**Kick-off: FPV racing quadcopter, 218 mm**

Our customer runs drone racing schools and race events. It owns the fleet, mends it on site and pays for every crash. It wants a five-inch first-person-view racing quadcopter, 218 mm between diagonal motors, delivered ready for its own battery, receiver, antenna and straps. We expect to build 1,500 a year. This is a mid-priced product: purchase price matters, and so does the price of a repair.

**Flight**
- Thrust of at least six times the weight with full payload.
- Payload: a battery of up to 190 g and an action camera of up to 120 g, on 16 mm straps. Their inertia loads the aircraft with up to 30 N.
- Each motor mounting bears 12 N of lift.
- Mass up to 400 g without payload.
- Propellers turning, it fits inside 340 x 300 mm, the bay of the customer's test cage.
- Dry weather, air up to 35 °C, grass or concrete.

**Must fit the customer's stock**
- Four-cell packs, 14.8 V nominal and 16.8 V full, with XT60 plugs.
- Control boards on a 30.5 mm square of M3.
- Motors with four M3 on a 16 or 19 mm circle.
- Propeller nuts, M5.
- 19 mm FPV cameras with M2 side holes.
- Antennas on an SMA socket.

**Use and repair**
- The pilot can set the camera anywhere from level to 50° up with a hand key.
- A flat landing from half a metre with full payload leaves the aircraft fit to fly.
- A broken arm is changed at the track in 15 minutes, with hand tools and no soldering.

Processes and suppliers are open. Please come back with a layout, the sums behind it, and a plain statement of anything that falls short.

**Design reasoning**

**What each rotor must do**

At the mass limit the aircraft weighs 0.40 + 0.31 = 0.71 kg. Six times that weight is 42 N, or 10.4 N a rotor. I size for 11 N.

The ideal power for 11 N through a 129.5 mm disc is 11^1.5 / √(2 × 1.2 × 0.0132) = 205 W. At 24,000 rpm that is 0.082 N·m. A motor wound for 2300 rpm a volt gives 9.55 / 2300 = 4.15 mN·m an ampere. At 30 A, less 1.4 A of losses, it gives 0.119 N·m. About 30% is left for blade drag. Unloaded it would reach 2300 × 14.8 = 34,000 rpm, so 24,000 rpm is within the battery's voltage.

**Main choices**

| Choice | Taken | Alternative | Why the alternative loses |
|---|---|---|---|
| Motor positions | Wide X, diagonals 37.5° to the cross axis | Square X, 45° | Blade tips come within 12.3 mm of the centreline; the camera cage reaches 19.5 mm |
| Frame | Four arms clamped between two plates | Arms and deck in one piece | One broken arm scraps the deck and strips the aircraft |
| Drive | Outrunner, propeller on its shaft | Small fast motor with gears | Adds gears and bearings to every crash repair |
| Frame sheet | Phenolic laminate | Carbon laminate | Dearer, and it conducts under the motor wires; but it is far stronger (see below) |

**A narrow window for the X**

The 218 mm diagonal is fixed, so only the angle is free. Below about 36.4° the front and rear discs touch. Above about 41° the blades strike the cage. At 37.5° the motors stand 173 mm apart across and 132.7 mm along. That leaves about 3 mm between discs and about 3 mm from blade to cage. The swept outline is 302 x 262 mm.

**Arms that slide out**

Each arm is 15 mm wide and 4 mm thick, and runs 87.7 mm from a stack bolt to its motor. A 1.5 mm main plate and a 1.5 mm clamp plate grip it out to 32.5 mm. The weakest section is at the ear bolt's 3.2 mm hole, 61.7 mm from the motor. At 12 N the bending stress there is 12 × 61.7 / 31.5 = 24 MPa.

The root is forked round the stack bolt, and two roots share a side bolt in half-round notches. With the ear bolt and side bolt out and the stack bolt eased, the arm slides out under the boards. The side bolt stands at 22.6 mm, so that its head passes the speed controller by 0.25 mm. One flat arm serves all four corners; two lie upside down.

**The landing that the sheet does not bear**

Phenolic laminate is cheap, insulates and carries the flight loads. Landing is another matter. Taking 100 MPa and 8 GPa for the sheet, an arm breaks at 100 × 31.5 / 61.7 = 51 N, after bending 6.2 mm. It has then stored 0.16 J, and four arms 0.6 J. A flat landing of 0.63 kg from half a metre brings 0.63 × 9.81 × 0.5 = 3.1 J.

Carbon laminate, about five times as stiff and strong, would store about five times the energy in the same outlines, which is only just enough. Phenolic was taken for price, and it misses the landing. The arms and the two plates that grip them must be carbon, the arms at least 5 mm thick, for 0.6 × 5 × 5/4 = 3.8 J, and the bumpers under them 4 mm taller, as such arms bend up to 6.2 × 4/5 = 5 mm and the lowest screw heads clear the ground by only 2.3 mm. Through such arms, battery and camera can press on the main plate's nose and tail with 4 × 51 × 5 × (5/4)² × 0.31 / 0.63 = 780 N, so its thickness must be worked out for that, not for 30 N. That costs money and asks for longer screws in the frame; those into the motors keep their length, as longer ones can reach the windings.

**Motor and propeller**

The stator is 23 mm across: seventeen 0.35 mm sheets with twelve teeth. Fourteen magnets run round it at an air gap of 0.2 mm. The steel ring behind them has a 1.2 mm wall. With about 1.1 T in the gap it would carry 1.1 × 2.1 × 6.6 / (1.2 × 8.2) = 1.5 T, just under saturation. The teeth saturate first and hold the flux below that; wider ones would take the room of the nine turns.

Two 684 bearings carry a 4 mm shaft. A squeezed O-ring preloads them, and a screw and washer at the lower end take the thrust. The nut clamps propeller and bell against a collar. All four threads are right-hand, as left-hand ones on the clockwise rotors would need nuts that the customer does not stock. Drag tightens the nuts of the anticlockwise rotors; on the clockwise ones, whose nuts are blue, the nylon ring must hold against it.

The arm's slots and the bumper's paired holes take motors on a 16 or 19 mm circle. A sole set 2.1 mm inside the arm's tip would be cut open by the wider screw heads' recesses, by 0.45 mm; set in by 0.6 mm, it keeps a wall of 1 mm.

**Camera and upper deck**

The top plate stands 35 mm above the deck on two cage sides and two rear posts. The camera turns between two forked cheeks, clamped by an M2 screw and wave washer on each side. A key reaches that screw through a slot in the cage. The top plate is notched 20.6 mm wide for the 19 mm camera, which tilts from 34° down to 60° up.

The antenna's SMA socket hangs under the top plate's tail. A light board lies 7.2 mm under the hole, so the socket is a right-angle one, 6.5 mm deep. Its cable runs down to the video transmitter.

**Current and wires**

One speed controller feeds all four motors. Above it, the flight controller sits on silicone grommets, with its harness in a slack loop to pass less vibration. Three wires run from each motor in a sleeve taped to the arm. The battery leads are 12 AWG, tied under the top plate, so a pull on the plug ends there and not at the solder.

At 30 A a motor the battery gives about 95 A. The plug is sold for 60 A, so the flight controller is set before delivery to cut the throttle back to 60 A after 10 s. There is no main fuse or switch; pulling the plug isolates.

**Pieces and processes at 1,500 a year**

| Pieces | Material | Process | What it asks of the shape |
|---|---|---|---|
| Three plates, four arms | Phenolic laminate | Routed | Flat, with rounded inside corners |
| Cage sides, posts, cheeks | Aluminium 7075-T6 | Milled, tapped, anodised | 5 mm thick; M3 in the edges of sides and posts |
| Motor bases, bell caps | Aluminium 7075-T6 | Turned, then milled | Cap's spigot and shaft seat in one chucking |
| Flux rings | Steel S355 | Turned from tube | Plain ring |
| Stator sheets, 102,000 a year | Electrical steel M270-35A | Stamped in a progressive die | A flat in the bore clocks the stack |
| Shafts | Titanium grade 2 | Turned, ground | One collar |
| Propellers, two hands | PC | Injection moulded | Draft; pockets in the hub |
| Bumpers | TPU | Injection moulded | Draft; open toward the arm |
| Boards | FR4 | Etched, placed, reflowed | Holes 30.5 mm apart in the two stack boards, 31 mm in the light boards |

Magnets, bearings, camera, video transmitter, antenna socket, plug, nuts, screws and grommets are bought.

**Build and repair**

Press nuts go into the clamp plate; arms, main plate and bolts follow. Motors and bumpers are screwed on, then the boards are stacked. The light boards square the rear posts, and the camera squares the cage sides, before either group is screwed down. The top plate, with the antenna socket in it, the plug and the propellers come last.

To change an arm, cut the tape, take off bumper and motor, free the arm's bolts as above, and draw the arm. The motor stays soldered.

**Check against the memo**

| Target | Verdict |
|---|---|
| Thrust six times the weight | To be tested; 44 / (0.63 × 9.81) = 7.1 expected |
| 30 N from the payload | To be tested, first on the main plate beside the rear ears |
| 16 mm straps | Met; slots 20 mm long |
| 12 N at each motor | To be tested; 24 MPa in the arm |
| 400 g | Met by estimate as drawn, about 325 g; not shown for the carbon frame and taller bumpers, whose mass must be added up with the redrawing |
| 340 x 300 mm | Met; 302 x 262 mm |
| Dry weather, 35 °C air, grass or concrete | To be tested; the speed controller relies on air through the stack, and the lowest screw heads clear flat ground by 2.3 mm |
| Battery and XT60 | Met; XT60 fitted, motors wound for 16.8 V; the 60 A cut-back is set before delivery |
| Control boards, camera | Met; M3 bolts on a 30.5 mm square, and 19 mm between the cheeks, with M2 screws |
| Motors on a 16 or 19 mm circle | Met; arm and bumper take both |
| M5 propeller nuts | Met on fit, on all four rotors; to be tested on the clockwise ones, where the nut's nylon ring must hold against drag |
| SMA antenna | Met; socket and cable are fitted |
| Customer's receiver | Not shown; 5 V and a side socket on the flight controller are planned, but its room on the deck must be laid out to the customer's type |
| Camera level to 50° up | Met; to 60° |
| Flat landing from half a metre | Missed; 0.6 J of 3.1 J |
| Arm change in 15 minutes | To be tested, with the easing of the stack bolt, whose nut sits under the speed controller; no soldering |
| Mid-priced, repairs included | Not costed; the whole aircraft and a changed arm must be priced before release |

**To do next**

All four hold up the release of the model that follows:

1. Redraw and cost the frame, which the model still has in phenolic, then drop the loaded aircraft from half a metre. Arms of 5 mm that bend 5 mm tip the motors inward by 1.5 × 5 / 61.7 = 0.12 rad. Blades 24 mm above them then close in on each other by 2 × 24 × 0.12 × sin 36° = 3.4 mm, the whole gap between discs, so the arms' thickness must be worked out for that too. And no wire may chafe through to the carbon, which conducts.
2. Run the clockwise rotors up and down hard in a test cage, on nuts worn by many propeller changes; no nut may creep, as a loose propeller can injure.
3. Try a 19 mm motor on the bumper.
4. Connect an antenna and check the cable's room above the light board.

design.py (build123d, millimetres) builds the pieces and their assembly, and ends with product, the parts list, where each made piece names the folder of its shop programs. Its other words: bodies: what moves as one, the first standing still; joins: how the copies of a body hold; joints: a tree, each at 0 in the pose drawn; holds_by: the pair that keeps a setting, or hand, or load; stops: copies that meet at the end of a range; cables: drawn only; order: each copy with the way it comes from, and how far; show: about six seconds of the product at work; in_place: wound, tied or threaded where it sits; carries: the load of its use; yearly: how many are made in a year; spec: the ratings, loads, sizes and flows of such a product; drives: what moves each axis; tools: tool points with their payload; balances: it walks, flies, swims or balances. Part 1 of 2:

FILE: design.py
"""Five-inch FPV racing quadcopter. The nose points to -y, the aircraft's left side to +x."""
import functools
import math

from build123d import *


# ---- Layout
WHEELBASE = 218
SPREAD = 37.5  # angle of the diagonals to the cross axis
MOTOR_X = WHEELBASE / 2 * math.cos(math.radians(SPREAD))
MOTOR_Y = WHEELBASE / 2 * math.sin(math.radians(SPREAD))
STACK = 30.5 / 2  # standard 30.5 mm square of M3 for the boards
ARM_ANGLE = math.degrees(math.atan2(MOTOR_Y - STACK, MOTOR_X - STACK))
ARM_LENGTH = math.hypot(MOTOR_X - STACK, MOTOR_Y - STACK)  # stack bolt to motor
CORNERS = [(1, -1), (1, 1), (-1, 1), (-1, -1)]  # front left, rear left, rear right, front right
ROTORS = ["front left", "rear left", "rear right", "front right"]
BLADE_ANGLES = [2, -9, -31, -51]
BELL_ANGLE = -55
M3_CLEAR, M2_CLEAR = 3.2, 2.2

# ---- Heights above the floor
PLATE_T, ARM_T, CAGE_H = 1.5, 4, 35
SOLE_H = 2  # under each bumper; it holds the screw heads 2.3 off the floor
Z_ARM = SOLE_H + 3.5
Z_CLAMP = Z_ARM - PLATE_T
Z_PAD = Z_ARM + ARM_T
Z_DECK = Z_PAD + PLATE_T
Z_ROOF = Z_DECK + CAGE_H

# ---- Arms and lower plates
ARM_W = 15
PAD_HALF, PAD_TIP, PAD_BACK, PAD_CORNER = 12.6, 13.4, 7, 5.7
FLARE, FLARE_R = 20, 30  # the arm starts to widen this far from the motor
ROOT_X, ROOT_GAP = 7.6, 0.1
EAR_BOLT, EAR_END, EAR_IN, EAR_OUT = 26, 32.5, 9, 7.8  # along and across the arm
WAIST_X, WAIST_Y, WAIST_BULGE = 25, 7, 1.8
SIDE_BOLT_X = 22.6  # its head lifts out past the speed controller
FOOT_CIRCLE, FOOT_CIRCLE_WIDE, SHAFT_RELIEF = 16, 19, 7  # standard motor foot, four M3
PRESS_NUT_HOLE, PRESS_NUT_D, PRESS_NUT_H = 4.2, 5.6, 1.5  # standard M3 press nut for laminate
ROOT_FORK = 12  # the root is forked round the stack bolt: with its ear bolt and side bolt out, an arm slides out under the boards
CLAMP_END = 21
CENTRE_WINDOW = (10, 18)
NOSE_Y, NOSE_X, TAIL_Y = -57.7, 20.8, 56.2
NOSE_WINDOW, NOSE_WINDOW_AT = (7.6, 17), (7, -42)
TAIL_WINDOW, TAIL_WINDOW_Y = (9.2, 13), 34.5
TIE_SLOT, TIE_SLOTS_AT = (4, 2.2), [(4.7, 46), (4.7, 51.7), (-4.7, 46), (-4.7, 51.7)]
DECK_HOLE, DECK_HOLES_AT = 2, [(12.5, 27), (12.5, 37), (-12.5, 27), (-12.5, 37)]

# ---- Top plate
ROOF_X = 22.4
NOTCH_W, NOTCH_END = 20.6, -39.7
SLOT_L, SLOT_ROWS = 20, (-12.7, 21.8)
STRAP_X, STRAP_W, VENT_X, VENT_W = 17.5, 2.4, 5.7, 4.8
LEAD_HOLE, LEAD_HOLE_AT = 11.5, (-6, 41.7)
SMA_HOLE, SMA_AT = 6.5, (4, 50.7)
SMA_THREAD, SMA_UP, SMA_BODY, SMA_FLANGE = 6.35, 11, 6.5, 8  # right-angle bulkhead socket, 6.5 deep behind the plate, its cable to the right
SMA_NUT_AF, SMA_NUT_H, SMA_PITCH = 8, 2, 0.706
ROOF_HOLES_AT = [(-11.5, 35.2), (10.7, 35.8), (10.7, 44.8), (4, 45.2), (-4.8, 51.3)]

# ---- Cage sides and rear posts, as (y, height above the deck, corner radius)
CAGE_T, CAGE_X, CAGE_WEB, EDGE_BREAK = 5, 17, 2.5, 0.4
CAGE_SCREWS_Y = (-53, -31)
CAGE_OUTLINE = [(-56.6, 0, 0), (-49.9, 0, 0), (-48.6, 1.5, 1.6), (-33.3, 1.5, 3), (-33.3, 6, 3), (-37, 13, 4), (-35.6, 23, 10), (-33.6, 28.6, 1.6),
                (-28, 30, 1), (-28, CAGE_H, 0), (-56.6, CAGE_H, 0), (-56.6, 30.6, 0.8), (-53.6, 28.6, 1.6), (-55.2, 17, 30), (-53.6, 6, 1.6), (-56.6, 3.6, 0.8)]
CAGE_RECESS = [(-50.4, 3.8, 1.6), (-36, 3.8, 1.6), (-39.2, 12.8, 4), (-37.3, 23.5, 10), (-35.6, 31.5, 1.6), (-50.4, 31.5, 1.6), (-51.9, 17, 30)]
CAGE_WINDOW = [(-50, 4.2, 1.3), (-36.8, 4.2, 1.3), (-40.2, 12, 2), (-44, 14, 2), (-51, 14, 1.3)]
CAGE_SLOTS = [((-39.9, 24.5), (-41.3, 16.5), M2_CLEAR), ((-46.3, 28), (-43.3, 28), 2.4), ((-48.9, 18.9), (-45, 17.2), 2.4)]
CAGE_EYE, CAGE_EYE_AT = 3.2, (-45.7, 22.7)
LUG_Y, LUG_L, LUG_DEPTH, LUG_PLAY = -38.5, 2.5, 1.3, 0.1  # under the lower bar, as thick as the web; it clocks the side in the deck
POST_X, POST_FRONT, POST_NOTCH, POST_BACK, POST_SCREW_Y = 15.5, 46.5, 50.4, 53.4, 50.2
POST_OUTLINE = [(POST_FRONT, 0, 0), (POST_BACK, 0, 0), (POST_BACK, 4.3, 0.8), (POST_NOTCH, 6.3, 1.6), (POST_NOTCH, 28.7, 1.6), (POST_BACK, 30.7, 0.8), (POST_BACK, CAGE_H, 0), (POST_FRONT, CAGE_H, 0)]
TAP_DRILL, TAP_DEPTH, DRILL_DEPTH, TAP_SINK = 2.5, 5.3, 6.2, 3.6  # M3 in the edges, countersunk
DRILL_POINT = TAP_DRILL / 2 / math.tan(math.radians(59))
LIGHT_HEIGHTS = (11.7, 23.8)

# ---- Bumper
BUMPER_H, BUMPER_WALL, BUMPER_DRAFT, BUMPER_EDGE, BUMPER_PLAY = 7, 1.7, 1.5, 0.5, 0.05
SOLE_INSET, HEAD_RECESS, HEAD_RECESS_DEPTH = 0.6, 6.4, SOLE_H + 1.8  # the sole keeps a wall of 1 outside the screw heads of a 19 mm foot
LIMITER_D, LIMITER_H = 4.5, 1.5  # a steel ring takes the screw's clamp; the head squeezes the bumper by 12%
FLOOR_CUT = (2, 9.8)  # the floor leaves the two inner motor screws free, on either circle

# ---- Motor 2306, heights above the arm
BASE_FOOT_R, BASE_RIM_R, BASE_RIM_IN = 12.2, 13.6, 12.3
BASE_FLOOR, BASE_CONE, BASE_WINDOW, BASE_H = 4, 4.6, 4.2, 6.1
SPOKE_W, WINDOW_R = 6, 2.6
COLUMN_D, SHOULDER_D, COLUMN_H, LAND_D = 11.4, 12.4, 14.2, 7.8
COLUMN_FLAT = 5.35  # from the axis, on the side of the leads; it clocks the sheets and takes the torque
BEARING_BORE, BEARING_D, BEARING_W = 4, 9, 4  # bearing 684
JOURNAL_D = BEARING_BORE - 0.01  # ground: the rotor slides out for service
Z_BEARINGS = (0.5, COLUMN_H - BEARING_W)
LEAD_IN = 0.3
CORE_D, YOKE_D, TEETH, TOOTH_W, SHOE_T, SLOT_GAP = 23, 13.8, 12, 1.7, 0.7, 1.6
SHEET_T, SHEETS, Z_CORE = 0.35, 17, 7.3
CORE_H = SHEET_T * SHEETS
COIL_IN, COIL_OUT, COIL_W, COIL_HEAD = 7.25, 10.5, 3.7, 1.3
Z_LEADS = Z_CORE - COIL_HEAD - 0.5
BOND = 0.02  # glue line
BELL_D, Z_RING, RING_H, RING_EDGE = 28, 6.5, 8.2, 0.15
RING_BORE = 25.6  # the ring's wall carries the magnets' flux below the steel's knee
POLES, MAGNET_ARC, MAGNET_H, AIR_GAP = 14, 21, 6.6, 0.2
SHAFT_PRESS, RING_PRESS, BEARING_PRESS = 0.03, 0.06, 0.01  # interference of the pressed seats
Z_SPIGOT, Z_RIM, Z_CONE, Z_CROWN, Z_SEAT = Z_RING + MAGNET_H, Z_RING + RING_H, 15.4, 18.9, 19.5
COMB_H, COMB_PLAY, SPIGOT_EASE = 1.3, 0.03, 0.15  # teeth on the cap's spigot space the magnets
Z_COMB = Z_SPIGOT - COMB_H
CROWN_R, STEP_R, SEAT_R, STEP_H = 10.5, 8.5, 6.5, 0.3
DISH_R, DISH_TOP_R, Z_DISH_WALL, Z_DISH, HUB_BORE = 11.9, 10.2, 15.3, 17.2, 5.5
VENTS, VENT_IN, VENT_SPOKE, VENT_R = 7, 10.8, 2.2, 1.1
COLLAR_D, Z_COLLAR = 7, COLUMN_H + 0.8  # squeezes the 1 mm O-ring by 20%
SHAFT_D, Z_THREAD, Z_SHAFT_TOP = 5, 25, 33.2  # standard M5 propeller shaft; it ends at the top of the nut's nylon ring
END_TAP, END_DRILL = 5, 6.5  # M2 for the end screw
END_WASHER_T = 0.3

# ---- Propeller, 5.1 x 4 inches
BLADES, HUB_D, HUB_H, PROP_BORE, HUB_DRAFT = 3, 13.2, 7.5, 5.1, 0.6
HUB_POCKET_R, HUB_POCKET_W, HUB_POCKET_ARC, HUB_POCKET_H = 4.4, 1.3, 50, 5
PITCH, STEEPEST = 102, 26  # the blade steepens inward at even pitch, until it fills the hub's height
ROOT_ANGLE, ROOT_TWIST, ROOT_FILLET = 17, 0.6, 0.7  # the root eases off into the hub: degrees on the axis, degrees a millimetre
# Rows: x along the blade, y of the leading and the trailing edge, height of the leading edge, thickness, land of the trailing edge
# The mould fills no broad strip under 1 mm
BLADE = [(2, 4.3, -6, 5.6, 3.4, 1.7), (6.5, 4, -6.3, 5.7, 3, 1.3), (10, 4.1, -7.2, 6, 2.4, 0.8), (14, 4.5, -8.3, 6.5, 2, 0.5), (20, 5.1, -9.4, 6.8, 1.65, 0.35),
         (28, 5.3, -10, 6.7, 1.4, 0.35), (36, 5, -10.3, 6.2, 1.3, 0.35), (44, 4.2, -9.9, 5.3, 1.25, 0.35), (52, 2.5, -9.3, 4.8, 1.2, 0.35), (59, 0.5, -8.1, 4.2, 1.15, 0.35)]
WINGLET = [BLADE[-1], (62, -0.6, -7.6, 3.4, 1.15, 0.35), (63.3, -3.2, -7.8, 2.4, 1.2, 0.5), (64.2, -5.6, -8.4, 1.3, 1.2, 0.8)]
AEROFOIL = [(0.02, 0.45), (0.1, 0.82), (0.3, 1), (0.55, 0.94), (0.8, 0.72), (0.93, 0.44), (1, 0)]  # share of the chord, share of the thickness
CAMBER = 0.04  # rise of the mean line over the chord
NUT_H, NUT_AF, NUT_FLANGE = 6.5, 8, 10.6

# ---- Boards
BOARD_T, NUT_M3_H, SPACER_H = 1.6, 2.4, 3
ESC_SIZE, ESC_TAB = (39, 38), (-14, 11.5, 30.5)  # tab: from x, to x, to y
PHASE_X, PHASE_PITCH = 17.7, 3.9
BATTERY_PADS = {"plus": (7.3, 26.6), "minus": (-1.3, 26.6)}
ESC_SOCKET_X, FC_SOCKET_X = -4, 6
FC_SIZE, GROMMET_D, GROMMET_NECK, GROMMET_LOW, GROMMET_HIGH = 37, 6, 4, 2, 1
GROMMET_FREE = 1.15  # free height of the lips over their fitted height
FC_CAMERA_PADS = [(-2 - 2 * k, -16.8) for k in range(3)]  # 5 V, ground, video
FC_VTX_PADS = [(-4 - 2 * k, 16.8) for k in range(4)]  # battery, ground, video, control
FC_LIGHT_PADS = [(9.8 - 2 * k, 16.8) for k in range(3)]  # 5 V, data, ground
Z_ESC = Z_DECK + NUT_M3_H
Z_GROMMET = Z_ESC + BOARD_T + SPACER_H
Z_FC = Z_GROMMET + GROMMET_LOW  # 5 between the boards: the 2.9 socket clears the 1.25 capacitors under it by 0.85
Z_TOP_NUT = Z_FC + BOARD_T + GROMMET_HIGH
LIGHT_SIZE, LIGHT_T, LIGHT_SOCKET_X = (38, 8), 1, 4.5
VTX_SIZE, VTX_AT, VTX_SOCKET, VTX_SOCKET_Y = (13, 14, 5), (-12.3, 38.7), (6, 3, 4), -4.8
VTX_FINS, VTX_FIN, VTX_HOLES, VTX_TAP = 5, (1, 9.5, 8.5), [(4, -4.5), (-4, 4.5)], 3.5

# ---- Camera, 19 mm micro size with an M12 lens
PIVOT_Y, PIVOT_H, TILT = -40.6, 20.5, 32
PIVOT_Z = Z_DECK + PIVOT_H
CAMERA_W, CAMERA_FRONT, CAMERA_BACK = 19, 2.6, 9
CHEEK_REACH, CHEEK_SPREAD, CHEEK_HEADING = 8.4, 37, 154  # its two screws, from the pivot
CHEEK_T, CHEEK_W, CHEEK_BOSS = CAGE_X - CAGE_T / 2 - CAMERA_W / 2, 4.6, 7.4
CHEEK_BORE, CHEEK_FLOOR = 5.3, 2.2  # sinks the pivot screw and its washer
CAMERA_TAP, WAVE_WASHER_T = 4.7, 0.5  # the wave washers keep the clamp tight
CAMERA_SOCKET, CAMERA_SOCKET_UP = (6, 3, 3.5), 7.5  # on the back
TILT_DOWN, TILT_UP = -34, 60  # socket and lens meet the top plate
LENS_D, LENS_FRONT, GLASS_D, HOLDER_H = 14, 15, 9, 2.4
LENS_THREAD, LENS_STEM = 12, 3.5  # standard M12 x 0.5 lens mount

TIE_W, TIE_T, TIE_HEAD, THIN_WIRE = 2.5, 1, (3.6, 5, 4.7), 0.9
TIE_AT, TIE_LEAN, STRUT_W = (-36.9, 9), 24, 3.8  # on the right cage side's rear strut

# ---- Wiring. Sleeve rows: along the arm, across it, underside above the arm
SLEEVE_W, SLEEVE_H, SLEEVE_WALL, WIRE_PITCH = 6.4, 3, 0.4, 1.75
SLEEVE = [(11, -8.6, PLATE_T), (20, -7.4, PLATE_T), (28, -6.1, PLATE_T), (35, -4, PLATE_T), (51, -1.8, 0), (62, -0.7, 0), (73, 0, 0)]
TAPE_ROWS, TAPE_T = SLEEVE[3:5], 0.35
LEAD_D, LEAD_TURN = 4, 109  # 12 AWG; the heading from the plus lead to the minus lead in the top plate's hole
LEAD_SLEEVE_L, LEAD_SLEEVE_UP = 9, 1.5  # it stands so far out of the hole
PLUG_AT, PLUG_LEAN, PLUG_SWAY = (-4.1, 67.3, Z_ROOF + 50), 37, 4
PLUG_W, PLUG_T, PLUG_L, PLUG_PINS, PLUG_COVER = 15.6, 8.2, 23.5, 7.2, 9.5  # XT60
PLUG_RIM, PLUG_RIM_UP, PLUG_TONGUE, PLUG_RIBS = 0.6, 0.9, (6.5, 1.1), (1.4, 3.6, 5.8)


# ---- Helpers
def turned(u, v, angle):
    c, s = math.cos(math.radians(angle)), math.sin(math.radians(angle))
    return u * c - v * s, u * s + v * c


def from_arm(along, across):
    """A place on the rear left arm, in the frame's x and y."""
    x, y = turned(along, across, ARM_ANGLE)
    return STACK + x, STACK + y


def to_arm(x, y):
    return turned(x - STACK, y - STACK, -ARM_ANGLE)


def four(x, y):
    return [(sx * x, sy * y) for sx, sy in CORNERS]


def both_sides(half):
    """Closes the +x half of an outline with its mirror image."""
    return half + [(-x, y, r) for x, y, r in reversed(half) if x]


def outline(corners):
    """A face through corners (x, y, radius), given anticlockwise."""
    with BuildSketch() as face:
        Polygon(*[c[:2] for c in corners], align=None)
        for x, y, r in corners:
            if r:
                fillet(face.vertices().sort_by_distance((x, y, 0))[0], r)
    return face.sketch


def turn_section(points):
    """Half the section (radius, z) of a round piece."""
    with BuildSketch(Plane.XZ) as section:
        Polygon(*points, align=None)
    return section.sketch


def slot(start, end, width):
    with BuildSketch() as face:
        SlotCenterPoint(((start[0] + end[0]) / 2, (start[1] + end[1]) / 2), end, width)
    return face.sketch


def tube(outer, bore, height):
    with BuildPart() as piece:
        with BuildSketch():
            Circle(outer / 2)
            Circle(bore / 2, mode=Mode.SUBTRACT)
        extrude(amount=height)
    return piece.part


STACK_BOLTS = four(STACK, STACK)
ARM_BOLTS = four(*from_arm(EAR_BOLT, 0)) + [(SIDE_BOLT_X, 0), (-SIDE_BOLT_X, 0)]
FOOT_SCREWS = [(s * CAGE_X, CAGE_SCREWS_Y[0]) for s in (1, -1)] + [(s * POST_X, POST_SCREW_Y) for s in (1, -1)]
ROOF_SCREWS = FOOT_SCREWS + [(s * CAGE_X, CAGE_SCREWS_Y[1]) for s in (1, -1)]
CHEEK_HOLES = [turned(CHEEK_REACH, 0, s * CHEEK_SPREAD) for s in (1, -1)]
VTX_SCREWS = [(VTX_AT[0] + x, VTX_AT[1] + y) for x, y in VTX_HOLES]
FOOT_HOLES = [turned(FOOT_CIRCLE / 2, 0, a) for a in (45, -45, 135, -135)]  # the outer two first
FOOT_HOLES_WIDE = [turned(FOOT_CIRCLE_WIDE / 2, 0, a) for a in (45, -45)]  # the outer two of a 19 mm foot
EAR = [(WAIST_X, WAIST_Y, 8), (*from_arm(22, -EAR_IN - 0.4), 20), (*from_arm(EAR_END, -EAR_IN), 3), (*from_arm(EAR_END, EAR_OUT), 3)]
EARS = [(x, -y, r) for x, y, r in reversed(EAR)] + [(WAIST_X + WAIST_BULGE, 0, 10)] + EAR


def make_top_plate():
    half = [(0, NOTCH_END, 0), (NOTCH_W / 2, NOTCH_END, NOTCH_W / 2 - 1), (NOTCH_W / 2, NOSE_Y, 1.5), (NOSE_X, NOSE_Y, 4), (NOSE_X, -36, 20), (ROOF_X, -26, 20),
            (ROOF_X, 31, 10), (19.7, 41, 20), (19, 52.5, 3), (16, TAIL_Y, 3)]
    with BuildPart() as plate:
        with BuildSketch():
            add(outline(both_sides(half)[1:]))
            for x, width in ((STRAP_X, STRAP_W), (VENT_X, VENT_W)):
                with Locations(*[(s * x, y) for s in (1, -1) for y in SLOT_ROWS]):
                    SlotOverall(SLOT_L, width, rotation=90, mode=Mode.SUBTRACT)
        extrude(amount=PLATE_T)
        for places, d in ((ROOF_SCREWS, M3_CLEAR), (ROOF_HOLES_AT, DECK_HOLE), ([LEAD_HOLE_AT], LEAD_HOLE), ([SMA_AT], SMA_HOLE)):
            with Locations(*places):
                Hole(d / 2)
    return plate.part


def make_main_plate():
    front, rear = from_arm(12.5, EAR_OUT), from_arm(13.7, EAR_OUT)
    half = [(9, NOSE_Y + 1.2, 10), (14, NOSE_Y, 10), (NOSE_X, NOSE_Y, 3), (NOSE_X, -front[1], 4), *EARS, (*rear, 4), (19.2, 52.5, 3), (16, TAIL_Y, 3)]
    with BuildPart() as plate:
        with BuildSketch():
            add(outline(both_sides(half)))
            with Locations(NOSE_WINDOW_AT, (-NOSE_WINDOW_AT[0], NOSE_WINDOW_AT[1])):
                RectangleRounded(*NOSE_WINDOW, 1.5, mode=Mode.SUBTRACT)
            with Locations((0, TAIL_WINDOW_Y)):
                RectangleRounded(*TAIL_WINDOW, 1.5, mode=Mode.SUBTRACT)
            RectangleRounded(*CENTRE_WINDOW, 3, mode=Mode.SUBTRACT)
            with Locations(*TIE_SLOTS_AT):
                SlotOverall(*TIE_SLOT, rotation=90, mode=Mode.SUBTRACT)
            with Locations(*[(s * (CAGE_X - (CAGE_T - CAGE_WEB) / 2), LUG_Y) for s in (1, -1)]):
                SlotCenterToCenter(LUG_L, CAGE_WEB + LUG_PLAY, rotation=90, mode=Mode.SUBTRACT)
        extrude(amount=PLATE_T)
        with Locations(*STACK_BOLTS, *ARM_BOLTS, *FOOT_SCREWS):
            Hole(M3_CLEAR / 2)
        with Locations(*DECK_HOLES_AT):
            Hole(DECK_HOLE / 2)
        with Locations(*VTX_SCREWS):
            Hole(M2_CLEAR / 2)
    return plate.part


def make_clamp_plate():
    x = from_arm(-1, EAR_OUT)[0]
    with BuildPart() as plate:
        with BuildSketch():
            add(outline(both_sides([(x, -CLAMP_END, 8), *EARS, (x, CLAMP_END, 8)])))
            RectangleRounded(*CENTRE_WINDOW, 3, mode=Mode.SUBTRACT)
        extrude(amount=PLATE_T)
        with Locations(*STACK_BOLTS):
            Hole(M3_CLEAR / 2)
        with Locations(*ARM_BOLTS):
            Hole(PRESS_NUT_HOLE / 2)
    return plate.part


def pad_corners(grow, back, radius):
    """The chamfered square under a motor, grown all round, about the motor's axis."""
    half, tip, cut = PAD_HALF + grow, PAD_TIP + grow, PAD_CORNER + grow * (2 - math.sqrt(2))
    return [(-back, -half, 0), (tip - cut, -half, radius), (tip, cut - half, radius), (tip, half - cut, radius), (tip - cut, half, radius), (-back, half, 0)]


def make_arm():
    """One arm serves all four corners; two lie upside down. The roots butt in pairs and key on the side bolts."""
    pad = [(ARM_LENGTH + x, y, r or 3) for x, y, r in pad_corners(0, PAD_BACK + 0.5, 2)]
    corners = [(*to_arm(ROOT_X, ROOT_GAP), 1), (*to_arm(WAIST_X + WAIST_BULGE - 0.5, ROOT_GAP), 0.5), (*to_arm(WAIST_X - 0.3, WAIST_Y), 8), (22, -EAR_IN + 0.2, 20), (EAR_END, -ARM_W / 2, 20),
               (ARM_LENGTH - FLARE, -ARM_W / 2, FLARE_R), *pad, (ARM_LENGTH - FLARE, ARM_W / 2, FLARE_R), (-4, ARM_W / 2, 3)]
    with BuildPart() as arm:
        with BuildSketch():
            add(outline(corners))
            add(slot((-ROOT_FORK, 0), (0, 0), M3_CLEAR), mode=Mode.SUBTRACT)
            with Locations((ARM_LENGTH, 0)):
                with PolarLocations((FOOT_CIRCLE + FOOT_CIRCLE_WIDE) / 4, 4, 45):
                    SlotCenterToCenter((FOOT_CIRCLE_WIDE - FOOT_CIRCLE) / 2, M3_CLEAR, mode=Mode.SUBTRACT)
        extrude(amount=ARM_T / 2, both=True)
        with Locations((EAR_BOLT, 0), to_arm(SIDE_BOLT_X, 0)):
            Hole(M3_CLEAR / 2)
        with Locations((ARM_LENGTH, 0)):
            Hole(SHAFT_RELIEF / 2)
    return arm.part


def edge_tap():
    """The room of an M3 hole in an edge, from z = 0 down."""
    with BuildPart() as hole:
        revolve(turn_section([(0, 0), (0, -DRILL_DEPTH - DRILL_POINT), (TAP_DRILL / 2, -DRILL_DEPTH), (TAP_DRILL / 2, -TAP_DEPTH), (1.5, -TAP_DEPTH),
                              (1.5, 1.5 - TAP_SINK / 2), (TAP_SINK / 2, 0)]), Axis.Z)
    return hole.part


def cage_lug():
    """The lug with the piece of the lower bar that it grows from."""
    front, rear, bar = LUG_Y - LUG_L / 2, LUG_Y + LUG_L / 2, CAGE_OUTLINE[2][1]
    return outline([(front, -LUG_DEPTH, 0.5), (rear, -LUG_DEPTH, 0.5), (rear, bar, 1.5), (rear + 1.8, bar, 0), (rear + 1.8, bar + 1, 0),
                    (front - 1.8, bar + 1, 0), (front - 1.8, bar, 0), (front, bar, 1.5)])


@functools.cache
def make_cage_left():
    """Lies flat: x runs aft, y up, z outward. The cheek's screws sit in the short slots; the long one lets a key reach the camera's screw."""
    with BuildPart() as cage:
        extrude(outline(CAGE_OUTLINE), amount=CAGE_T / 2, both=True)
        chamfer(cage.edges().group_by(Axis.Z)[0] + cage.edges().group_by(Axis.Z)[-1], EDGE_BREAK)
        with BuildSketch(Plane.XY.offset(-CAGE_T / 2)):
            add(cage_lug())
        extrude(amount=CAGE_WEB)
        with BuildSketch(Plane.XY.offset(CAGE_WEB - CAGE_T / 2)):
            add(outline(CAGE_RECESS))
        extrude(amount=CAGE_T, mode=Mode.SUBTRACT)
        with BuildSketch():
            add(outline(CAGE_WINDOW))
            for start, end, width in CAGE_SLOTS:
                add(slot(start, end, width))
            with Locations(CAGE_EYE_AT):
                Circle(CAGE_EYE / 2)
        extrude(amount=CAGE_T, both=True, mode=Mode.SUBTRACT)
        with Locations(*[Plane((y, CAGE_H, 0), z_dir=(0, 1, 0)) for y in CAGE_SCREWS_Y], Plane((CAGE_SCREWS_Y[0], 0, 0), z_dir=(0, -1, 0))):
            add(edge_tap(), mode=Mode.SUBTRACT)
    return cage.part


def make_cage_right():
    with BuildPart() as cage:
        add(make_cage_left())
        mirror(about=Plane.XY, mode=Mode.REPLACE)
    return cage.part


def make_rear_post():
    """Lies flat like a cage side. The light boards are screwed into its notch."""
    with BuildPart() as post:
        extrude(outline(POST_OUTLINE), amount=CAGE_T / 2, both=True)
        chamfer(post.edges().group_by(Axis.Z)[0] + post.edges().group_by(Axis.Z)[-1], EDGE_BREAK)
        with Locations(Plane((POST_SCREW_Y, CAGE_H, 0), z_dir=(0, 1, 0)), Plane((POST_SCREW_Y, 0, 0), z_dir=(0, -1, 0))):
            add(edge_tap(), mode=Mode.SUBTRACT)
        with Locations(*[Plane((POST_NOTCH, h, 0), z_dir=(1, 0, 0)) for h in LIGHT_HEIGHTS]):
            Hole(1)  # M2
    return post.part


def cheek_outline():
    with BuildSketch() as fork:
        Circle(CHEEK_BOSS / 2)
        for end in CHEEK_HOLES:
            add(slot((0, 0), end, CHEEK_W))
        fillet(fork.vertices().sort_by_distance((0, 0, 0))[:3], 1.6)
    return fork.sketch


def make_camera_cheek():
    """A fork between camera and cage side, z outward; one shape serves both sides. The camera turns and clamps on its boss."""
    with BuildPart() as cheek:
        extrude(cheek_outline(), amount=CHEEK_T / 2, both=True)
        chamfer(cheek.edges().group_by(Axis.Z)[0] + cheek.edges().group_by(Axis.Z)[-1], EDGE_BREAK)
        with Locations((0, 0, CHEEK_T / 2)):
            CounterBoreHole(M2_CLEAR / 2, CHEEK_BORE / 2, CHEEK_T - CHEEK_FLOOR)
        with Locations(*CHEEK_HOLES):
            Hole(1)  # M2
    return cheek.part


def bumper_pocket(height):
    """The room of the arm's pad, open toward the arm."""
    with BuildPart() as pocket:
        with BuildSketch(Plane.XY.offset(Z_ARM)):
            add(outline(pad_corners(BUMPER_PLAY, PAD_BACK + 3, 2)))
        extrude(amount=height, taper=-1)
    return pocket.part


def make_bumper():
    """Cups the arm's tip and is the foot. Its mould parts at the upper edge of the wall."""
    with BuildPart() as bumper:
        rim = [(x, y, r or 0.8) for x, y, r in pad_corners(BUMPER_WALL, PAD_BACK, 3.5)]
        with BuildSketch(Plane.XY.offset(SOLE_H + BUMPER_H - BUMPER_EDGE)) as parting:
            add(outline(rim))
        extrude(amount=BUMPER_EDGE, taper=45)
        extrude(parting.sketch, amount=BUMPER_EDGE - BUMPER_H, taper=BUMPER_DRAFT)
        chamfer(bumper.edges().group_by(Axis.Z)[0], BUMPER_EDGE)
        back, side = FLOOR_CUT
        with BuildSketch(Plane.XY.offset(SOLE_H)):
            add(outline([(x, y, r or 1) for x, y, r in pad_corners(-SOLE_INSET, back - 1, 2)]))
        extrude(amount=-SOLE_H, taper=BUMPER_DRAFT)
        add(bumper_pocket(BUMPER_H), mode=Mode.SUBTRACT)
        with BuildSketch():
            add(outline([(-12, -side, 0), (-back, -side, 3), (-back, side, 3), (-12, side, 0)]))
            Circle(SHAFT_RELIEF / 2)
        extrude(amount=Z_ARM, taper=1, mode=Mode.SUBTRACT)
        with Locations(*FOOT_HOLES[:2], *FOOT_HOLES_WIDE):
            Hole(LIMITER_D / 2)
            Cone(HEAD_RECESS / 2, HEAD_RECESS / 2 - 0.1, HEAD_RECESS_DEPTH, align=(Align.CENTER, Align.CENTER, Align.MIN), mode=Mode.SUBTRACT)
    return bumper.part


# ---- Motor
def base_window():
    """The opening between two of the base's spokes, on +x."""
    apex, far = SPOKE_W / 2 * math.sqrt(2), BASE_RIM_R + 5
    inner = SHOULDER_D / 2 + 1
    return outline([(inner, apex - inner, WINDOW_R), (far, apex - far, 0), (far, far - apex, 0), (inner, inner - apex, WINDOW_R)])


def column_flat(ease):
    """What the flat takes off the column's circle, on -x."""
    with BuildSketch() as cut:
        with Locations((ease - COLUMN_FLAT, 0)):
            Rectangle(2, COLUMN_D, align=(Align.MAX, Align.CENTER))
    return cut.sketch


def make_motor_base():
    """Four spokes carry the rim; the column holds the stator outside and both bearings inside."""
    seat, land, column, low, high = (BEARING_D - BEARING_PRESS) / 2, LAND_D / 2, COLUMN_D / 2 - BOND, Z_BEARINGS[0] + BEARING_W, Z_BEARINGS[1]
    with BuildPart() as base:
        revolve(turn_section([(seat + LEAD_IN, 0), (BASE_FOOT_R, 0), (BASE_RIM_R, BASE_CONE), (BASE_RIM_R, BASE_H), (BASE_RIM_IN, BASE_H), (BASE_RIM_IN, BASE_FLOOR),
                              (SHOULDER_D / 2, BASE_FLOOR), (SHOULDER_D / 2, Z_CORE), (column, Z_CORE), (column, COLUMN_H - LEAD_IN), (column - LEAD_IN, COLUMN_H),
                              (seat + LEAD_IN, COLUMN_H), (seat, COLUMN_H - LEAD_IN), (seat, high), (land, high), (land, low), (seat, low), (seat, LEAD_IN)]), Axis.Z)
        with BuildSketch():
            with PolarLocations(0, 4):
                add(base_window())
        extrude(amount=BASE_WINDOW, mode=Mode.SUBTRACT)
        with BuildSketch(Plane.XY.offset(Z_CORE)):
            add(column_flat(BOND))
        extrude(amount=COLUMN_H, mode=Mode.SUBTRACT)
        with Locations(*FOOT_HOLES):
            Hole(1.5)  # M3
    return base.part


def stator_slot():
    """The winding room between two teeth, on +x, open through the rim."""
    with BuildSketch() as room:
        Circle(CORE_D / 2 - SHOE_T)
        Circle(YOKE_D / 2, mode=Mode.SUBTRACT)
        flank, half = TOOTH_W / 2 / math.sin(math.pi / TEETH), CORE_D * math.tan(math.pi / TEETH)
        Polygon((flank, 0), (flank + CORE_D, -half), (flank + CORE_D, half), align=None, mode=Mode.INTERSECT)
        fillet(room.vertices(), 0.3)
        with Locations((CORE_D / 2, 0)):
            Rectangle(4 * SHOE_T, SLOT_GAP)
    return room.sketch


def core_bore():
    with BuildSketch() as bore:
        Circle(COLUMN_D / 2)
        add(column_flat(0), mode=Mode.SUBTRACT)
    return bore.sketch


def make_lamination():
    """The strip comes coated with bonding varnish. The sheets are stacked on a mandrel with the column's flat, and baked into a core under pressure."""
    with BuildPart() as sheet:
        with BuildSketch():
            Circle(CORE_D / 2)
            add(core_bore(), mode=Mode.SUBTRACT)
            with PolarLocations(0, TEETH, 180 / TEETH):
                add(stator_slot(), mode=Mode.SUBTRACT)
        extrude(amount=SHEET_T)
    return sheet.part


def make_winding():
    """Twelve coils, and under them the ring of jumpers from which the three leads leave. The film that lines the slots is drawn as part of the coils"""
    with BuildPart() as coil:
        with BuildSketch(Plane.YZ.offset(COIL_IN)):
            with Locations((0, Z_CORE + CORE_H / 2)):
                RectangleRounded(COIL_W, CORE_H + 2 * COIL_HEAD, 1.4)
                Rectangle(TOOTH_W + 2 * BOND, CORE_H + 2 * BOND, mode=Mode.SUBTRACT)
        extrude(amount=COIL_OUT - COIL_IN)
    with BuildPart() as winding:
        with Locations((0, 0, Z_LEADS)):
            add(tube(19.4, 16.6, 0.7))
        with PolarLocations(0, TEETH):
            add(coil.part)
    return winding.part


def cap_vent():
    """One window in the cap's flank, on +x, seen from above."""
    with BuildSketch() as vent:
        Circle(BELL_D / 2 + 3)
        Circle(VENT_IN, mode=Mode.SUBTRACT)
        flank, half = VENT_SPOKE / 2 / math.sin(math.pi / VENTS), BELL_D * math.tan(math.pi / VENTS)
        Polygon((flank, 0), (flank + BELL_D, -half), (flank + BELL_D, half), align=None, mode=Mode.INTERSECT)
        fillet(vent.vertices(), VENT_R)
    return vent.sketch


def magnet_notch():
    """The gap between two teeth of the comb, for the magnet that starts on +x."""
    play = math.degrees(COMB_PLAY / DISH_R)
    with BuildSketch() as notch:
        Polygon(*[turned(r, 0, a) for r, a in ((DISH_R - 2.5, -play), (DISH_R + 3.5, -play), (DISH_R + 3.5, MAGNET_ARC + play), (DISH_R - 2.5, MAGNET_ARC + play))], align=None)
    return notch.sketch


def make_bell_cap():
    bore, spigot, rim = HUB_BORE / 2, (RING_BORE + RING_PRESS) / 2, BELL_D / 2
    with BuildPart() as cap:
        revolve(turn_section([(bore, Z_SEAT), (bore, Z_DISH + LEAD_IN), (bore + LEAD_IN, Z_DISH), (DISH_TOP_R, Z_DISH), (DISH_R, Z_DISH_WALL), (DISH_R, Z_COMB),
                              (spigot - SPIGOT_EASE, Z_COMB), (spigot - SPIGOT_EASE, Z_SPIGOT), (spigot, Z_SPIGOT + LEAD_IN), (spigot, Z_RIM), (rim, Z_RIM), (rim, Z_CONE),
                              (CROWN_R, Z_CROWN), (STEP_R + STEP_H, Z_CROWN), (STEP_R, Z_CROWN + STEP_H), (SEAT_R + STEP_H, Z_CROWN + STEP_H), (SEAT_R, Z_SEAT)]), Axis.Z)
        with BuildSketch(Plane.XY.offset(Z_CONE)):
            with PolarLocations(0, VENTS):
                add(cap_vent())
        extrude(amount=Z_SEAT - Z_CONE, mode=Mode.SUBTRACT)
        with BuildSketch(Plane.XY.offset(Z_COMB)):
            with PolarLocations(0, POLES):
                add(magnet_notch())
        extrude(amount=COMB_H, mode=Mode.SUBTRACT)
    return cap.part


def make_flux_ring():
    with BuildPart() as ring:
        add(tube(BELL_D, RING_BORE, RING_H))
        chamfer(ring.edges().filter_by(GeomType.CIRCLE), RING_EDGE)
    return ring.part


def make_magnet():
    with BuildPart() as magnet:
        inner, outer = CORE_D / 2 + AIR_GAP, RING_BORE / 2 - BOND
        revolve(turn_section([(inner, 0), (outer, 0), (outer, MAGNET_H), (inner, MAGNET_H)]), Axis.Z, MAGNET_ARC)
    return magnet.part


def make_shaft():
    """The nut clamps propeller and cap against the collar."""
    low, journal, seat, stud = Z_BEARINGS[0], JOURNAL_D / 2, (HUB_BORE + SHAFT_PRESS) / 2, SHAFT_D / 2
    with BuildPart() as shaft:
        revolve(turn_section([(1, low), (journal - LEAD_IN, low), (journal, low + LEAD_IN), (journal, Z_COLLAR), (COLLAR_D / 2, Z_COLLAR), (COLLAR_D / 2, Z_DISH),
                              (seat, Z_DISH), (seat, Z_SEAT - 0.6), (stud, Z_SEAT - 0.15), (stud, Z_SHAFT_TOP - 0.5), (stud - 0.5, Z_SHAFT_TOP), (0, Z_SHAFT_TOP),
                              (0, low + END_DRILL + 0.5), (0.8, low + END_DRILL), (0.8, low + END_TAP), (1, low + END_TAP)]), Axis.Z)
    return shaft.part


# ---- Propellers
def blade_slope(x):
    return min(PITCH / (2 * math.pi * x), math.tan(math.radians(min(STEEPEST, ROOT_ANGLE + ROOT_TWIST * x))))


def mean_line(row, share):
    """The point (y, z) of a blade section's mean line, at a share of the chord from the leading edge."""
    x, lead, trail, height = row[:4]
    return lead + (trail - lead) * share, height + (lead - trail) * share * (4 * CAMBER * (1 - share) - blade_slope(x))


def blade_section(row):
    """An aerofoil with a round nose, thickest at a third of its chord. One curve runs from the trailing edge along the lower face, round the nose and back."""
    thick, land = row[4:]
    stations = [(-1, *s) for s in reversed(AEROFOIL)] + [(0, 0, 0)] + [(1, *s) for s in AEROFOIL]
    points = [Vector(mean_line(row, share)) + (0, side * (thick * swell + land * share ** 2) / 2) for side, share, swell in stations]
    with BuildSketch(Plane.YZ.offset(row[0])) as section:
        with BuildLine():
            add(Edge.make_spline(points, parameters=[1 + side * math.sqrt(share) for side, share, _ in stations]))
            Line(points[0], points[-1])
        make_face()
    return section.sketch


@functools.cache
def make_propeller_anticlockwise():
    with BuildPart() as blade:
        loft([blade_section(row) for row in BLADE])
        loft([blade_section(row) for row in WINGLET], ruled=True)
    with BuildPart() as propeller:
        lean, low = HUB_H * math.tan(math.radians(HUB_DRAFT)), (Align.CENTER, Align.CENTER, Align.MIN)
        Cone(HUB_D / 2, HUB_D / 2 - lean, HUB_H, rotation=(0, 0, 48), align=low)
        with PolarLocations(0, BLADES):
            add(blade.part)
        fillet(propeller.edges(Select.NEW).sort_by(SortBy.LENGTH)[-BLADES:], ROOT_FILLET)
        Cone(PROP_BORE / 2 + lean, PROP_BORE / 2, HUB_H, align=low, mode=Mode.SUBTRACT)
        with BuildSketch():
            for k in range(BLADES):
                with BuildLine(mode=Mode.PRIVATE) as middle:
                    CenterArc((0, 0), HUB_POCKET_R, (k + 0.5) * 360 / BLADES - HUB_POCKET_ARC / 2, HUB_POCKET_ARC)
                SlotArc(middle.edge(), HUB_POCKET_W)
        extrude(amount=HUB_POCKET_H, dir=(0, 0, 1), taper=1, mode=Mode.SUBTRACT)
    return propeller.part


def make_propeller_clockwise():
    with BuildPart() as propeller:
        add(make_propeller_anticlockwise())
        mirror(about=Plane.XZ, mode=Mode.REPLACE)
    return propeller.part


# ---- Boards
def make_speed_controller():
    (width, length), (left, right, end) = ESC_SIZE, ESC_TAB
    x, y = width / 2, length / 2
    with BuildPart() as board:
        extrude(outline([(-x, -y, 3), (x, -y, 3), (x, y, 3), (right, y, 1), (right, end, 2), (left, end, 2), (left, y, 1), (-x, y, 3)]), amount=BOARD_T)
        with Locations(*STACK_BOLTS):
            Hole(M3_CLEAR / 2)
    return board.part


def make_flight_controller():
    with BuildPart() as board:
        with BuildSketch():
            RectangleRounded(FC_SIZE, FC_SIZE, 3)
        extrude(amount=BOARD_T)
        with Locations(*STACK_BOLTS):
            Hole(GROMMET_NECK / 2)
    return board.part


def make_light_board():
    with BuildPart() as board:
        with BuildSketch():
            RectangleRounded(*LIGHT_SIZE, 1)
        extrude(amount=LIGHT_T)
        with Locations((POST_X, 0), (-POST_X, 0)):
            Hole(M2_CLEAR / 2)
    return board.part


# ---- Bought parts
def make_button_screw(length):
    """ISO 7380 M3."""
    with BuildPart() as screw:
        with BuildSketch(Plane.XZ):
            with BuildLine():
                Polyline((1.3, 1.65), (0, 1.65), (0, -length), (1.15, -length), (1.5, 0.35 - length), (1.5, 0), (2.85, 0), (2.85, 0.25))
                ThreePointArc((2.85, 0.25), (2.2, 1.1), (1.3, 1.65))
            make_face()
        revolve(axis=Axis.Z)
        with BuildSketch(Plane.XY.offset(1.65)):
            RegularPolygon(1, 6, major_radius=False)
        extrude(amount=-1.1, mode=Mode.SUBTRACT)
    return screw.part


def make_cap_screw(length):
    """ISO 4762 M2."""
    with BuildPart() as screw:
        revolve(turn_section([(0, -length), (0.75, -length), (1, 0.25 - length), (1, 0), (1.9, 0), (1.9, 1.8), (1.75, 2), (0, 2)]), Axis.Z)
        with BuildSketch(Plane.XY.offset(2)):
            RegularPolygon(0.75, 6, major_radius=False)
        extrude(amount=-1.1, mode=Mode.SUBTRACT)
    return screw.part


def make_nut(height=NUT_M3_H):
    """ISO 4032 M3; higher, a hexagon spacer."""
    with BuildPart() as nut:
        with BuildSketch():
            RegularPolygon(2.75, 6, major_radius=False)
        extrude(amount=height)
        revolve(turn_section([(1.5, 0), (2.7, 0), (3.3, 0.35), (3.3, height - 0.35), (2.7, height), (1.5, height)]), Axis.Z, mode=Mode.INTERSECT)
    return nut.part


def make_press_nut():
    """The shank's knurl, 4.7 across, cuts itself into the laminate; it is drawn at the hole's size"""
    with BuildPart() as nut:
        shank, body = PRESS_NUT_HOLE / 2, PRESS_NUT_D / 2
        revolve(turn_section([(1.5, -PLATE_T), (shank, -PLATE_T), (shank, 0), (body, 0), (body, PRESS_NUT_H), (1.5, PRESS_NUT_H)]), Axis.Z)
    return nut.part


def make_propeller_nut():
    """M5 flanged lock nut with a nylon ring under its crown."""
    with BuildPart() as nut:
        with BuildSketch():
            RegularPolygon(NUT_AF / 2, 6, major_radius=False)
        extrude(amount=NUT_H)
        revolve(turn_section([(0, 0), (4.7, 0), (4.7, 4.3), (3.95, 4.9), (3.95, NUT_H - 0.6), (3.4, NUT_H), (0, NUT_H)]), Axis.Z, mode=Mode.INTERSECT)
        revolve(turn_section([(0, 0), (NUT_FLANGE / 2, 0), (NUT_FLANGE / 2, 0.8), (3.9, 1.5), (0, 1.5)]), Axis.Z)
        with Locations((0, 0, NUT_H)):
            CounterBoreHole(SHAFT_D / 2, 3, 0.3)
    return nut.part


def make_outer_ring():
    """Outer ring of a 684 bearing, with its balls and shields."""
    with BuildPart() as ring:
        r = BEARING_D / 2
        revolve(turn_section([(2.85, 0.3), (3.7, 0.3), (3.7, 0), (r, 0), (r, BEARING_W), (3.7, BEARING_W), (3.7, BEARING_W - 0.3), (2.85, BEARING_W - 0.3)]), Axis.Z)
    return ring.part


def make_inner_ring():
    return tube(5.6, BEARING_BORE, BEARING_W)


def make_o_ring():
    with BuildPart() as ring:
        Torus(2.5, 0.5)
    return ring.part


def make_grommet():
    """At its free height; the board lies on z = 0."""
    with BuildPart() as grommet:
        out, neck, low, top = GROMMET_D / 2, GROMMET_NECK / 2, -GROMMET_LOW * GROMMET_FREE, BOARD_T + GROMMET_HIGH * GROMMET_FREE
        revolve(turn_section([(1.5, low), (out, low), (out, 0), (neck, 0), (neck, BOARD_T), (out, BOARD_T), (out - 0.3, top), (1.5, top)]), Axis.Z)
    return grommet.part


def make_cable_tie(length, depth, radius):
    """Drawn tight round a bundle of that section, its tail cut off."""
    with BuildPart() as tie:
        with BuildSketch():
            RectangleRounded(length + 2 * TIE_T, depth + 2 * TIE_T, TIE_T + radius)
            RectangleRounded(length, depth, radius, mode=Mode.SUBTRACT)
        extrude(amount=TIE_W / 2, both=True)
        with Locations(((length + TIE_HEAD[0]) / 2, 0, 0)):
            Box(*TIE_HEAD)
    return tie.part


def make_lead_sleeve():
    """Heat-shrink round both battery leads, from its upper end down."""
    with BuildPart() as sleeve:
        with BuildSketch():
            SlotCenterToCenter(LEAD_D, LEAD_D + 2 * SLEEVE_WALL)
            SlotCenterToCenter(LEAD_D, LEAD_D, mode=Mode.SUBTRACT)
        extrude(amount=-LEAD_SLEEVE_L)
    return sleeve.part

def make_camera_case():
    """Looks along +z; its side holes, M2, lie on x."""
    with BuildPart() as case:
        with BuildSketch(Plane.XY.offset(-CAMERA_BACK)):
            RectangleRounded(CAMERA_W, CAMERA_W, 2)
        extrude(amount=CAMERA_BACK + CAMERA_FRONT)
        chamfer(case.edges().group_by(Axis.Z)[-1], 0.5)
        with Locations((0, 0, CAMERA_FRONT + HOLDER_H / 2)):
            Cylinder(LENS_D / 2 + 0.2, HOLDER_H)
        with Locations((0, 0, CAMERA_FRONT + HOLDER_H)):
            Hole(LENS_THREAD / 2, LENS_STEM)
        with Locations((0, CAMERA_SOCKET_UP, -CAMERA_BACK - CAMERA_SOCKET[2] / 2)):
            Box(*CAMERA_SOCKET)
        with Locations(Plane.YZ.offset(CAMERA_W / 2), Plane.ZY.offset(CAMERA_W / 2)):
            Hole(1, CAMERA_TAP)
    return case.part


def make_camera_lens():
    """The barrel, behind it the knurled lock ring."""
    foot, r, stem = CAMERA_FRONT + HOLDER_H, LENS_D / 2, LENS_THREAD / 2
    with BuildPart() as lens:
        revolve(turn_section([(0, foot - LENS_STEM + 0.5), (stem, foot - LENS_STEM + 0.5), (stem, foot), (r + 0.7, foot), (r + 0.7, foot + 2), (stem, foot + 2),
                              (stem, LENS_FRONT - 4.5), (r, LENS_FRONT - 3.5), (r, LENS_FRONT - 0.5), (r - 0.5, LENS_FRONT),
                              (GLASS_D / 2 + 0.6, LENS_FRONT), (GLASS_D / 2, LENS_FRONT - 0.7), (GLASS_D / 2, LENS_FRONT - 1.5), (0, LENS_FRONT - 1.5)]), Axis.Z)
        with BuildSketch(Plane.XY.offset(foot)):
            with PolarLocations(r + 0.8, 24):
                Circle(0.5)
        extrude(amount=2, mode=Mode.SUBTRACT)
    return lens.part


def make_camera_glass():
    with BuildPart() as glass:
        with BuildSketch(Plane.XZ):
            with BuildLine():
                Polyline((0, LENS_FRONT - 0.1), (0, LENS_FRONT - 1.5), (GLASS_D / 2, LENS_FRONT - 1.5), (GLASS_D / 2, LENS_FRONT - 0.9))
                TangentArc((0, LENS_FRONT - 0.1), (GLASS_D / 2, LENS_FRONT - 0.9), tangent=(1, 0))
            make_face()
        revolve(axis=Axis.Z)
    return glass.part


def make_video_transmitter():
    """A finned aluminium case with two M2 holes in its floor; the wires' socket in front, a U.FL antenna socket behind."""
    (width, length, height), low = VTX_SIZE, (Align.CENTER, Align.CENTER, Align.MIN)
    with BuildPart() as unit:
        with BuildSketch():
            RectangleRounded(width, length, 0.5)
        extrude(amount=height)
        with Locations((0, (length - VTX_FIN[1]) / 2 - 0.5, height)):
            with GridLocations((width - VTX_FIN[0]) / (VTX_FINS - 1), 0, VTX_FINS, 1):
                Box(*VTX_FIN, align=low)
        with Locations((0, VTX_SOCKET_Y, height)):
            Box(*VTX_SOCKET, align=low)
        with Locations(Plane((3.5, length / 2, height / 2), z_dir=(0, 1, 0))):
            Cylinder(1, 1.2, align=low)
        with Locations(*[Plane((x, y, 0), z_dir=(0, 0, -1)) for x, y in VTX_HOLES]):
            Hole(1, VTX_TAP)
    return unit.part


def make_sma_socket():
    """Right-angle bulkhead socket; the top plate's underside lies on z = 0."""
    under = (Align.CENTER, Align.CENTER, Align.MAX)
    with BuildPart() as socket:
        Cylinder(SMA_THREAD / 2, SMA_UP, align=(Align.CENTER, Align.CENTER, Align.MIN))
        Cylinder(SMA_FLANGE / 2, 1.5, align=under)
        Box(SMA_BODY, SMA_BODY, SMA_BODY, align=under)
        with Locations((0, 0, SMA_UP)):
            CounterBoreHole(0.6, 2.3, 2, 5)
    return socket.part


def make_sma_nut():
    with BuildPart() as nut:
        with BuildSketch():
            RegularPolygon(SMA_NUT_AF / 2, 6, major_radius=False)
            Circle(SMA_THREAD / 2, mode=Mode.SUBTRACT)
        extrude(amount=SMA_NUT_H)
    return nut.part


def plug_outline(inset, radius=0.5):
    """Section of an XT60; the chamfered side is minus."""
    x, y, cut = PLUG_W / 2 - inset, PLUG_T / 2 - inset, 2.6 - 0.6 * inset
    return outline([(x, -y, radius), (x, y, radius), (cut - x, y, radius), (-x, y - cut, radius), (-x, cut - y, radius), (cut - x, -y, radius)])


def plug_tongue():
    """The housing's latch tongues, which reach down into both broad faces of the cover."""
    with BuildPart() as tongues:
        with BuildSketch(Plane.XZ):
            with Locations((1, PLUG_COVER)):
                Trapezoid(*PLUG_TONGUE, 45, rotation=180, align=(Align.CENTER, Align.MIN))
        extrude(amount=PLUG_T / 2, both=True)
        Box(PLUG_W, PLUG_T - 2, 2 * PLUG_L, mode=Mode.SUBTRACT)
    return tongues.part


def make_plug_housing():
    with BuildPart() as housing:
        with BuildSketch(Plane.XY.offset(PLUG_COVER)):
            add(plug_outline(0))
        extrude(amount=PLUG_L - PLUG_COVER)
        with BuildSketch(Plane.XY.offset(PLUG_COVER + PLUG_RIM_UP)):
            add(plug_outline(-PLUG_RIM))
        extrude(amount=PLUG_RIM)
        with BuildSketch(Plane.XY.offset(PLUG_L)):
            add(plug_outline(0.8))
        extrude(amount=-8, mode=Mode.SUBTRACT)
        add(plug_tongue())
        with GridLocations(PLUG_PINS, 0, 2, 1):
            Hole(1.75)
    return housing.part


def make_plug_cover():
    with BuildPart() as cover:
        extrude(plug_outline(0.2, 1.5), amount=PLUG_COVER)
        fillet(cover.edges().group_by(Axis.Z)[0], 0.6)
        add(plug_tongue(), mode=Mode.SUBTRACT)
        with Locations(*[(0.5, s * (PLUG_T / 2 - 0.2), z) for s in (1, -1) for z in PLUG_RIBS]):
            Box(9.6, 0.9, 1.1)
        with GridLocations(PLUG_PINS, 0, 2, 1):
            Hole(2.1)
    return cover.part


def make_plug_pin():
    with BuildPart() as pin:
        revolve(turn_section([(0, 5), (2.05, 5), (2.05, PLUG_COVER), (1.75, PLUG_COVER), (1.75, PLUG_L - 1.6), (1.2, PLUG_L - 1), (0, PLUG_L - 1)]), Axis.Z)
    return pin.part


def sleeve_section(row, inset):
    along, across, under = row
    with BuildSketch(Plane.YZ.offset(along)) as section:
        with Locations((across, under + SLEEVE_H / 2)):
            SlotOverall(SLEEVE_W - 2 * inset, SLEEVE_H - 2 * inset)
    return section.sketch


def make_sleeve(hand):
    """Heat-shrink over a motor's three wires, as it lies on the arm."""
    with BuildPart() as sleeve:
        rows = [(along, hand * across, under) for along, across, under in SLEEVE]
        loft([sleeve_section(row, 0) for row in rows], ruled=True)
        loft([sleeve_section(row, SLEEVE_WALL) for row in rows], ruled=True, mode=Mode.SUBTRACT)
    return sleeve.part


def tape_section(row, grow):
    along, across, under = row
    half, top, flat = ARM_W / 2 + grow, under + SLEEVE_H + grow, SLEEVE_W / 2 + grow
    with BuildSketch(Plane.YZ.offset(along)) as section:
        add(outline([(-half, -ARM_T - grow, grow), (half, -ARM_T - grow, grow), (half, grow, grow), (across + flat - 0.6, top, 1), (across - flat + 0.6, top, 1),
                     (across - flat, top - 1.2, 1), (-half, grow, grow)]))
    return section.sketch


def make_tape(hand):
    """Two turns of tape round arm and sleeve."""
    with BuildPart() as tape:
        loft([tape_section(row, TAPE_T) for row in TAPE_ROWS], ruled=True)
        loft([tape_section(row, 0.03) for row in TAPE_ROWS], ruled=True, mode=Mode.SUBTRACT)
        if hand < 0:
            mirror(about=Plane.XZ, mode=Mode.REPLACE)
    return tape.part


# ---- Places
def heading(corner):
    sx, sy = corner
    return math.degrees(math.atan2(sy * (MOTOR_Y - STACK), sx * (MOTOR_X - STACK)))


def on_arm(corner, z):
    return Location((corner[0] * STACK, corner[1] * STACK, z), (0, 0, heading(corner)))


def on_motor(corner, z, angle=None):
    return Location((corner[0] * MOTOR_X, corner[1] * MOTOR_Y, Z_PAD + z), (0, 0, heading(corner) if angle is None else angle))


def upright(x):
    return Plane((x, 0, Z_DECK), x_dir=(0, 1, 0), z_dir=(1, 0, 0)).location


def sideways(side, x):
    """On the camera's pivot, z outward and x along the cheek."""
    return Plane((side * x, PIVOT_Y, PIVOT_Z), x_dir=(0, *turned(1, 0, CHEEK_HEADING)), z_dir=(side, 0, 0)).location


def rearward(x, y, height):
    return Plane((x, y, Z_DECK + height), x_dir=(-1, 0, 0), z_dir=(0, 1, 0)).location


FLIP = Rot(180, 0, 0)
CAMERA = Location((0, PIVOT_Y, PIVOT_Z), (90 - TILT, 0, 0))
TIE = Plane((THIN_WIRE / 2 - CAGE_X, TIE_AT[0], Z_DECK + TIE_AT[1]), x_dir=(0, *turned(1, 0, TIE_LEAN)), z_dir=(0, *turned(0, 1, TIE_LEAN))).location
LEADS = Location((*LEAD_HOLE_AT, Z_ROOF + PLATE_T + LEAD_SLEEVE_UP), (0, 0, LEAD_TURN))
PLUG = Location(PLUG_AT, (-PLUG_LEAN, PLUG_SWAY, 0))
ANTICLOCKWISE, CLOCKWISE = (0, 2), (1, 3)  # places in CORNERS

if __name__ == "__main__":
    arm, bumper, post, light = make_arm(), make_bumper(), make_rear_post(), make_light_board()
    base, lamination, winding, cap, ring, magnet = make_motor_base(), make_lamination(), make_winding(), make_bell_cap(), make_flux_ring(), make_magnet()
    shaft, outer_ring, inner_ring, o_ring, propeller_nut = make_shaft(), make_outer_ring(), make_inner_ring(), make_o_ring(), make_propeller_nut()
    m3x6, m3x8, m3x10, m3x22 = [make_button_screw(length) for length in (6, 8, 10, 22)]
    m2x4, m2x6, limiter, wave_washer = make_cap_screw(4), make_cap_screw(6), tube(LIMITER_D, M3_CLEAR, LIMITER_H), tube(5, M2_CLEAR, WAVE_WASHER_T)
    nut, press_nut, grommet, pin = make_nut(), make_press_nut(), make_grommet(), make_plug_pin()
    end_washer, stack_spacer, cheek = tube(5, M2_CLEAR, END_WASHER_T), make_nut(SPACER_H), make_camera_cheek()
    anticlockwise, clockwise = make_propeller_anticlockwise(), make_propeller_clockwise()
    sleeves, tapes = {h: make_sleeve(h) for h in (1, -1)}, {h: make_tape(h) for h in (1, -1)}
    assembly = Compound(children=[
        Location((0, 0, Z_PAD)) * make_main_plate(),  # Main plate-1
        Location((0, 0, Z_CLAMP)) * make_clamp_plate(),  # Clamp plate-1
        Location((0, 0, Z_ROOF)) * make_top_plate(),  # Top plate-1
        *[on_arm(c, Z_ARM + ARM_T / 2) * Rot(0 if c[0] == c[1] else 180, 0, 0) * arm for c in CORNERS],  # Arm
        *[Location((x, y, Z_CLAMP)) * FLIP * press_nut for x, y in ARM_BOLTS],  # Press nut
        *[Location((x, y, Z_DECK)) * m3x8 for x, y in ARM_BOLTS],  # Arm bolt
        upright(CAGE_X) * make_cage_left(),  # Cage left-1
        upright(-CAGE_X) * make_cage_right(),  # Cage right-1
        *[upright(s * POST_X) * post for s in (1, -1)],  # Rear post
        *[Location((x, y, Z_PAD)) * FLIP * m3x6 for x, y in FOOT_SCREWS],  # Foot screw
        *[Location((x, y, Z_ROOF + PLATE_T)) * m3x6 for x, y in ROOF_SCREWS],  # Top screw
        *[on_motor(c, -Z_PAD) * bumper for c in CORNERS],  # Bumper
        *[on_motor(c, -ARM_T - LIMITER_H) * Pos(x, y) * limiter for c in CORNERS for x, y in FOOT_HOLES[:2]],  # Bumper ring
        *[on_motor(c, -ARM_T - LIMITER_H) * Pos(x, y) * FLIP * m3x10 for c in CORNERS for x, y in FOOT_HOLES[:2]],  # Bumper screw
        *[on_motor(c, -ARM_T) * Pos(x, y) * FLIP * m3x8 for c in CORNERS for x, y in FOOT_HOLES[2:]],  # Motor screw
        *[on_motor(c, 0) * base for c in CORNERS],  # Motor base
        *[on_motor(c, Z_CORE + k * SHEET_T) * lamination for c in CORNERS for k in range(SHEETS)],  # Lamination
        *[on_motor(c, 0) * winding for c in CORNERS],  # Stator winding
        *[on_motor(c, z) * outer_ring for c in CORNERS for z in Z_BEARINGS],  # Bearing outer ring
        *[on_motor(c, z) * inner_ring for c in CORNERS for z in Z_BEARINGS],  # Bearing inner ring
        *[on_motor(c, 0) * shaft for c in CORNERS],  # Shaft
        *[on_motor(c, 0, BELL_ANGLE) * cap for c in CORNERS],  # Bell cap
        *[on_motor(c, Z_RING) * ring for c in CORNERS],  # Flux ring
        *[on_motor(c, Z_RING, BELL_ANGLE + k * 360 / POLES) * magnet for c in CORNERS for k in range(POLES)],  # Magnet
        *[on_motor(c, (COLUMN_H + Z_COLLAR) / 2) * o_ring for c in CORNERS],  # Preload ring
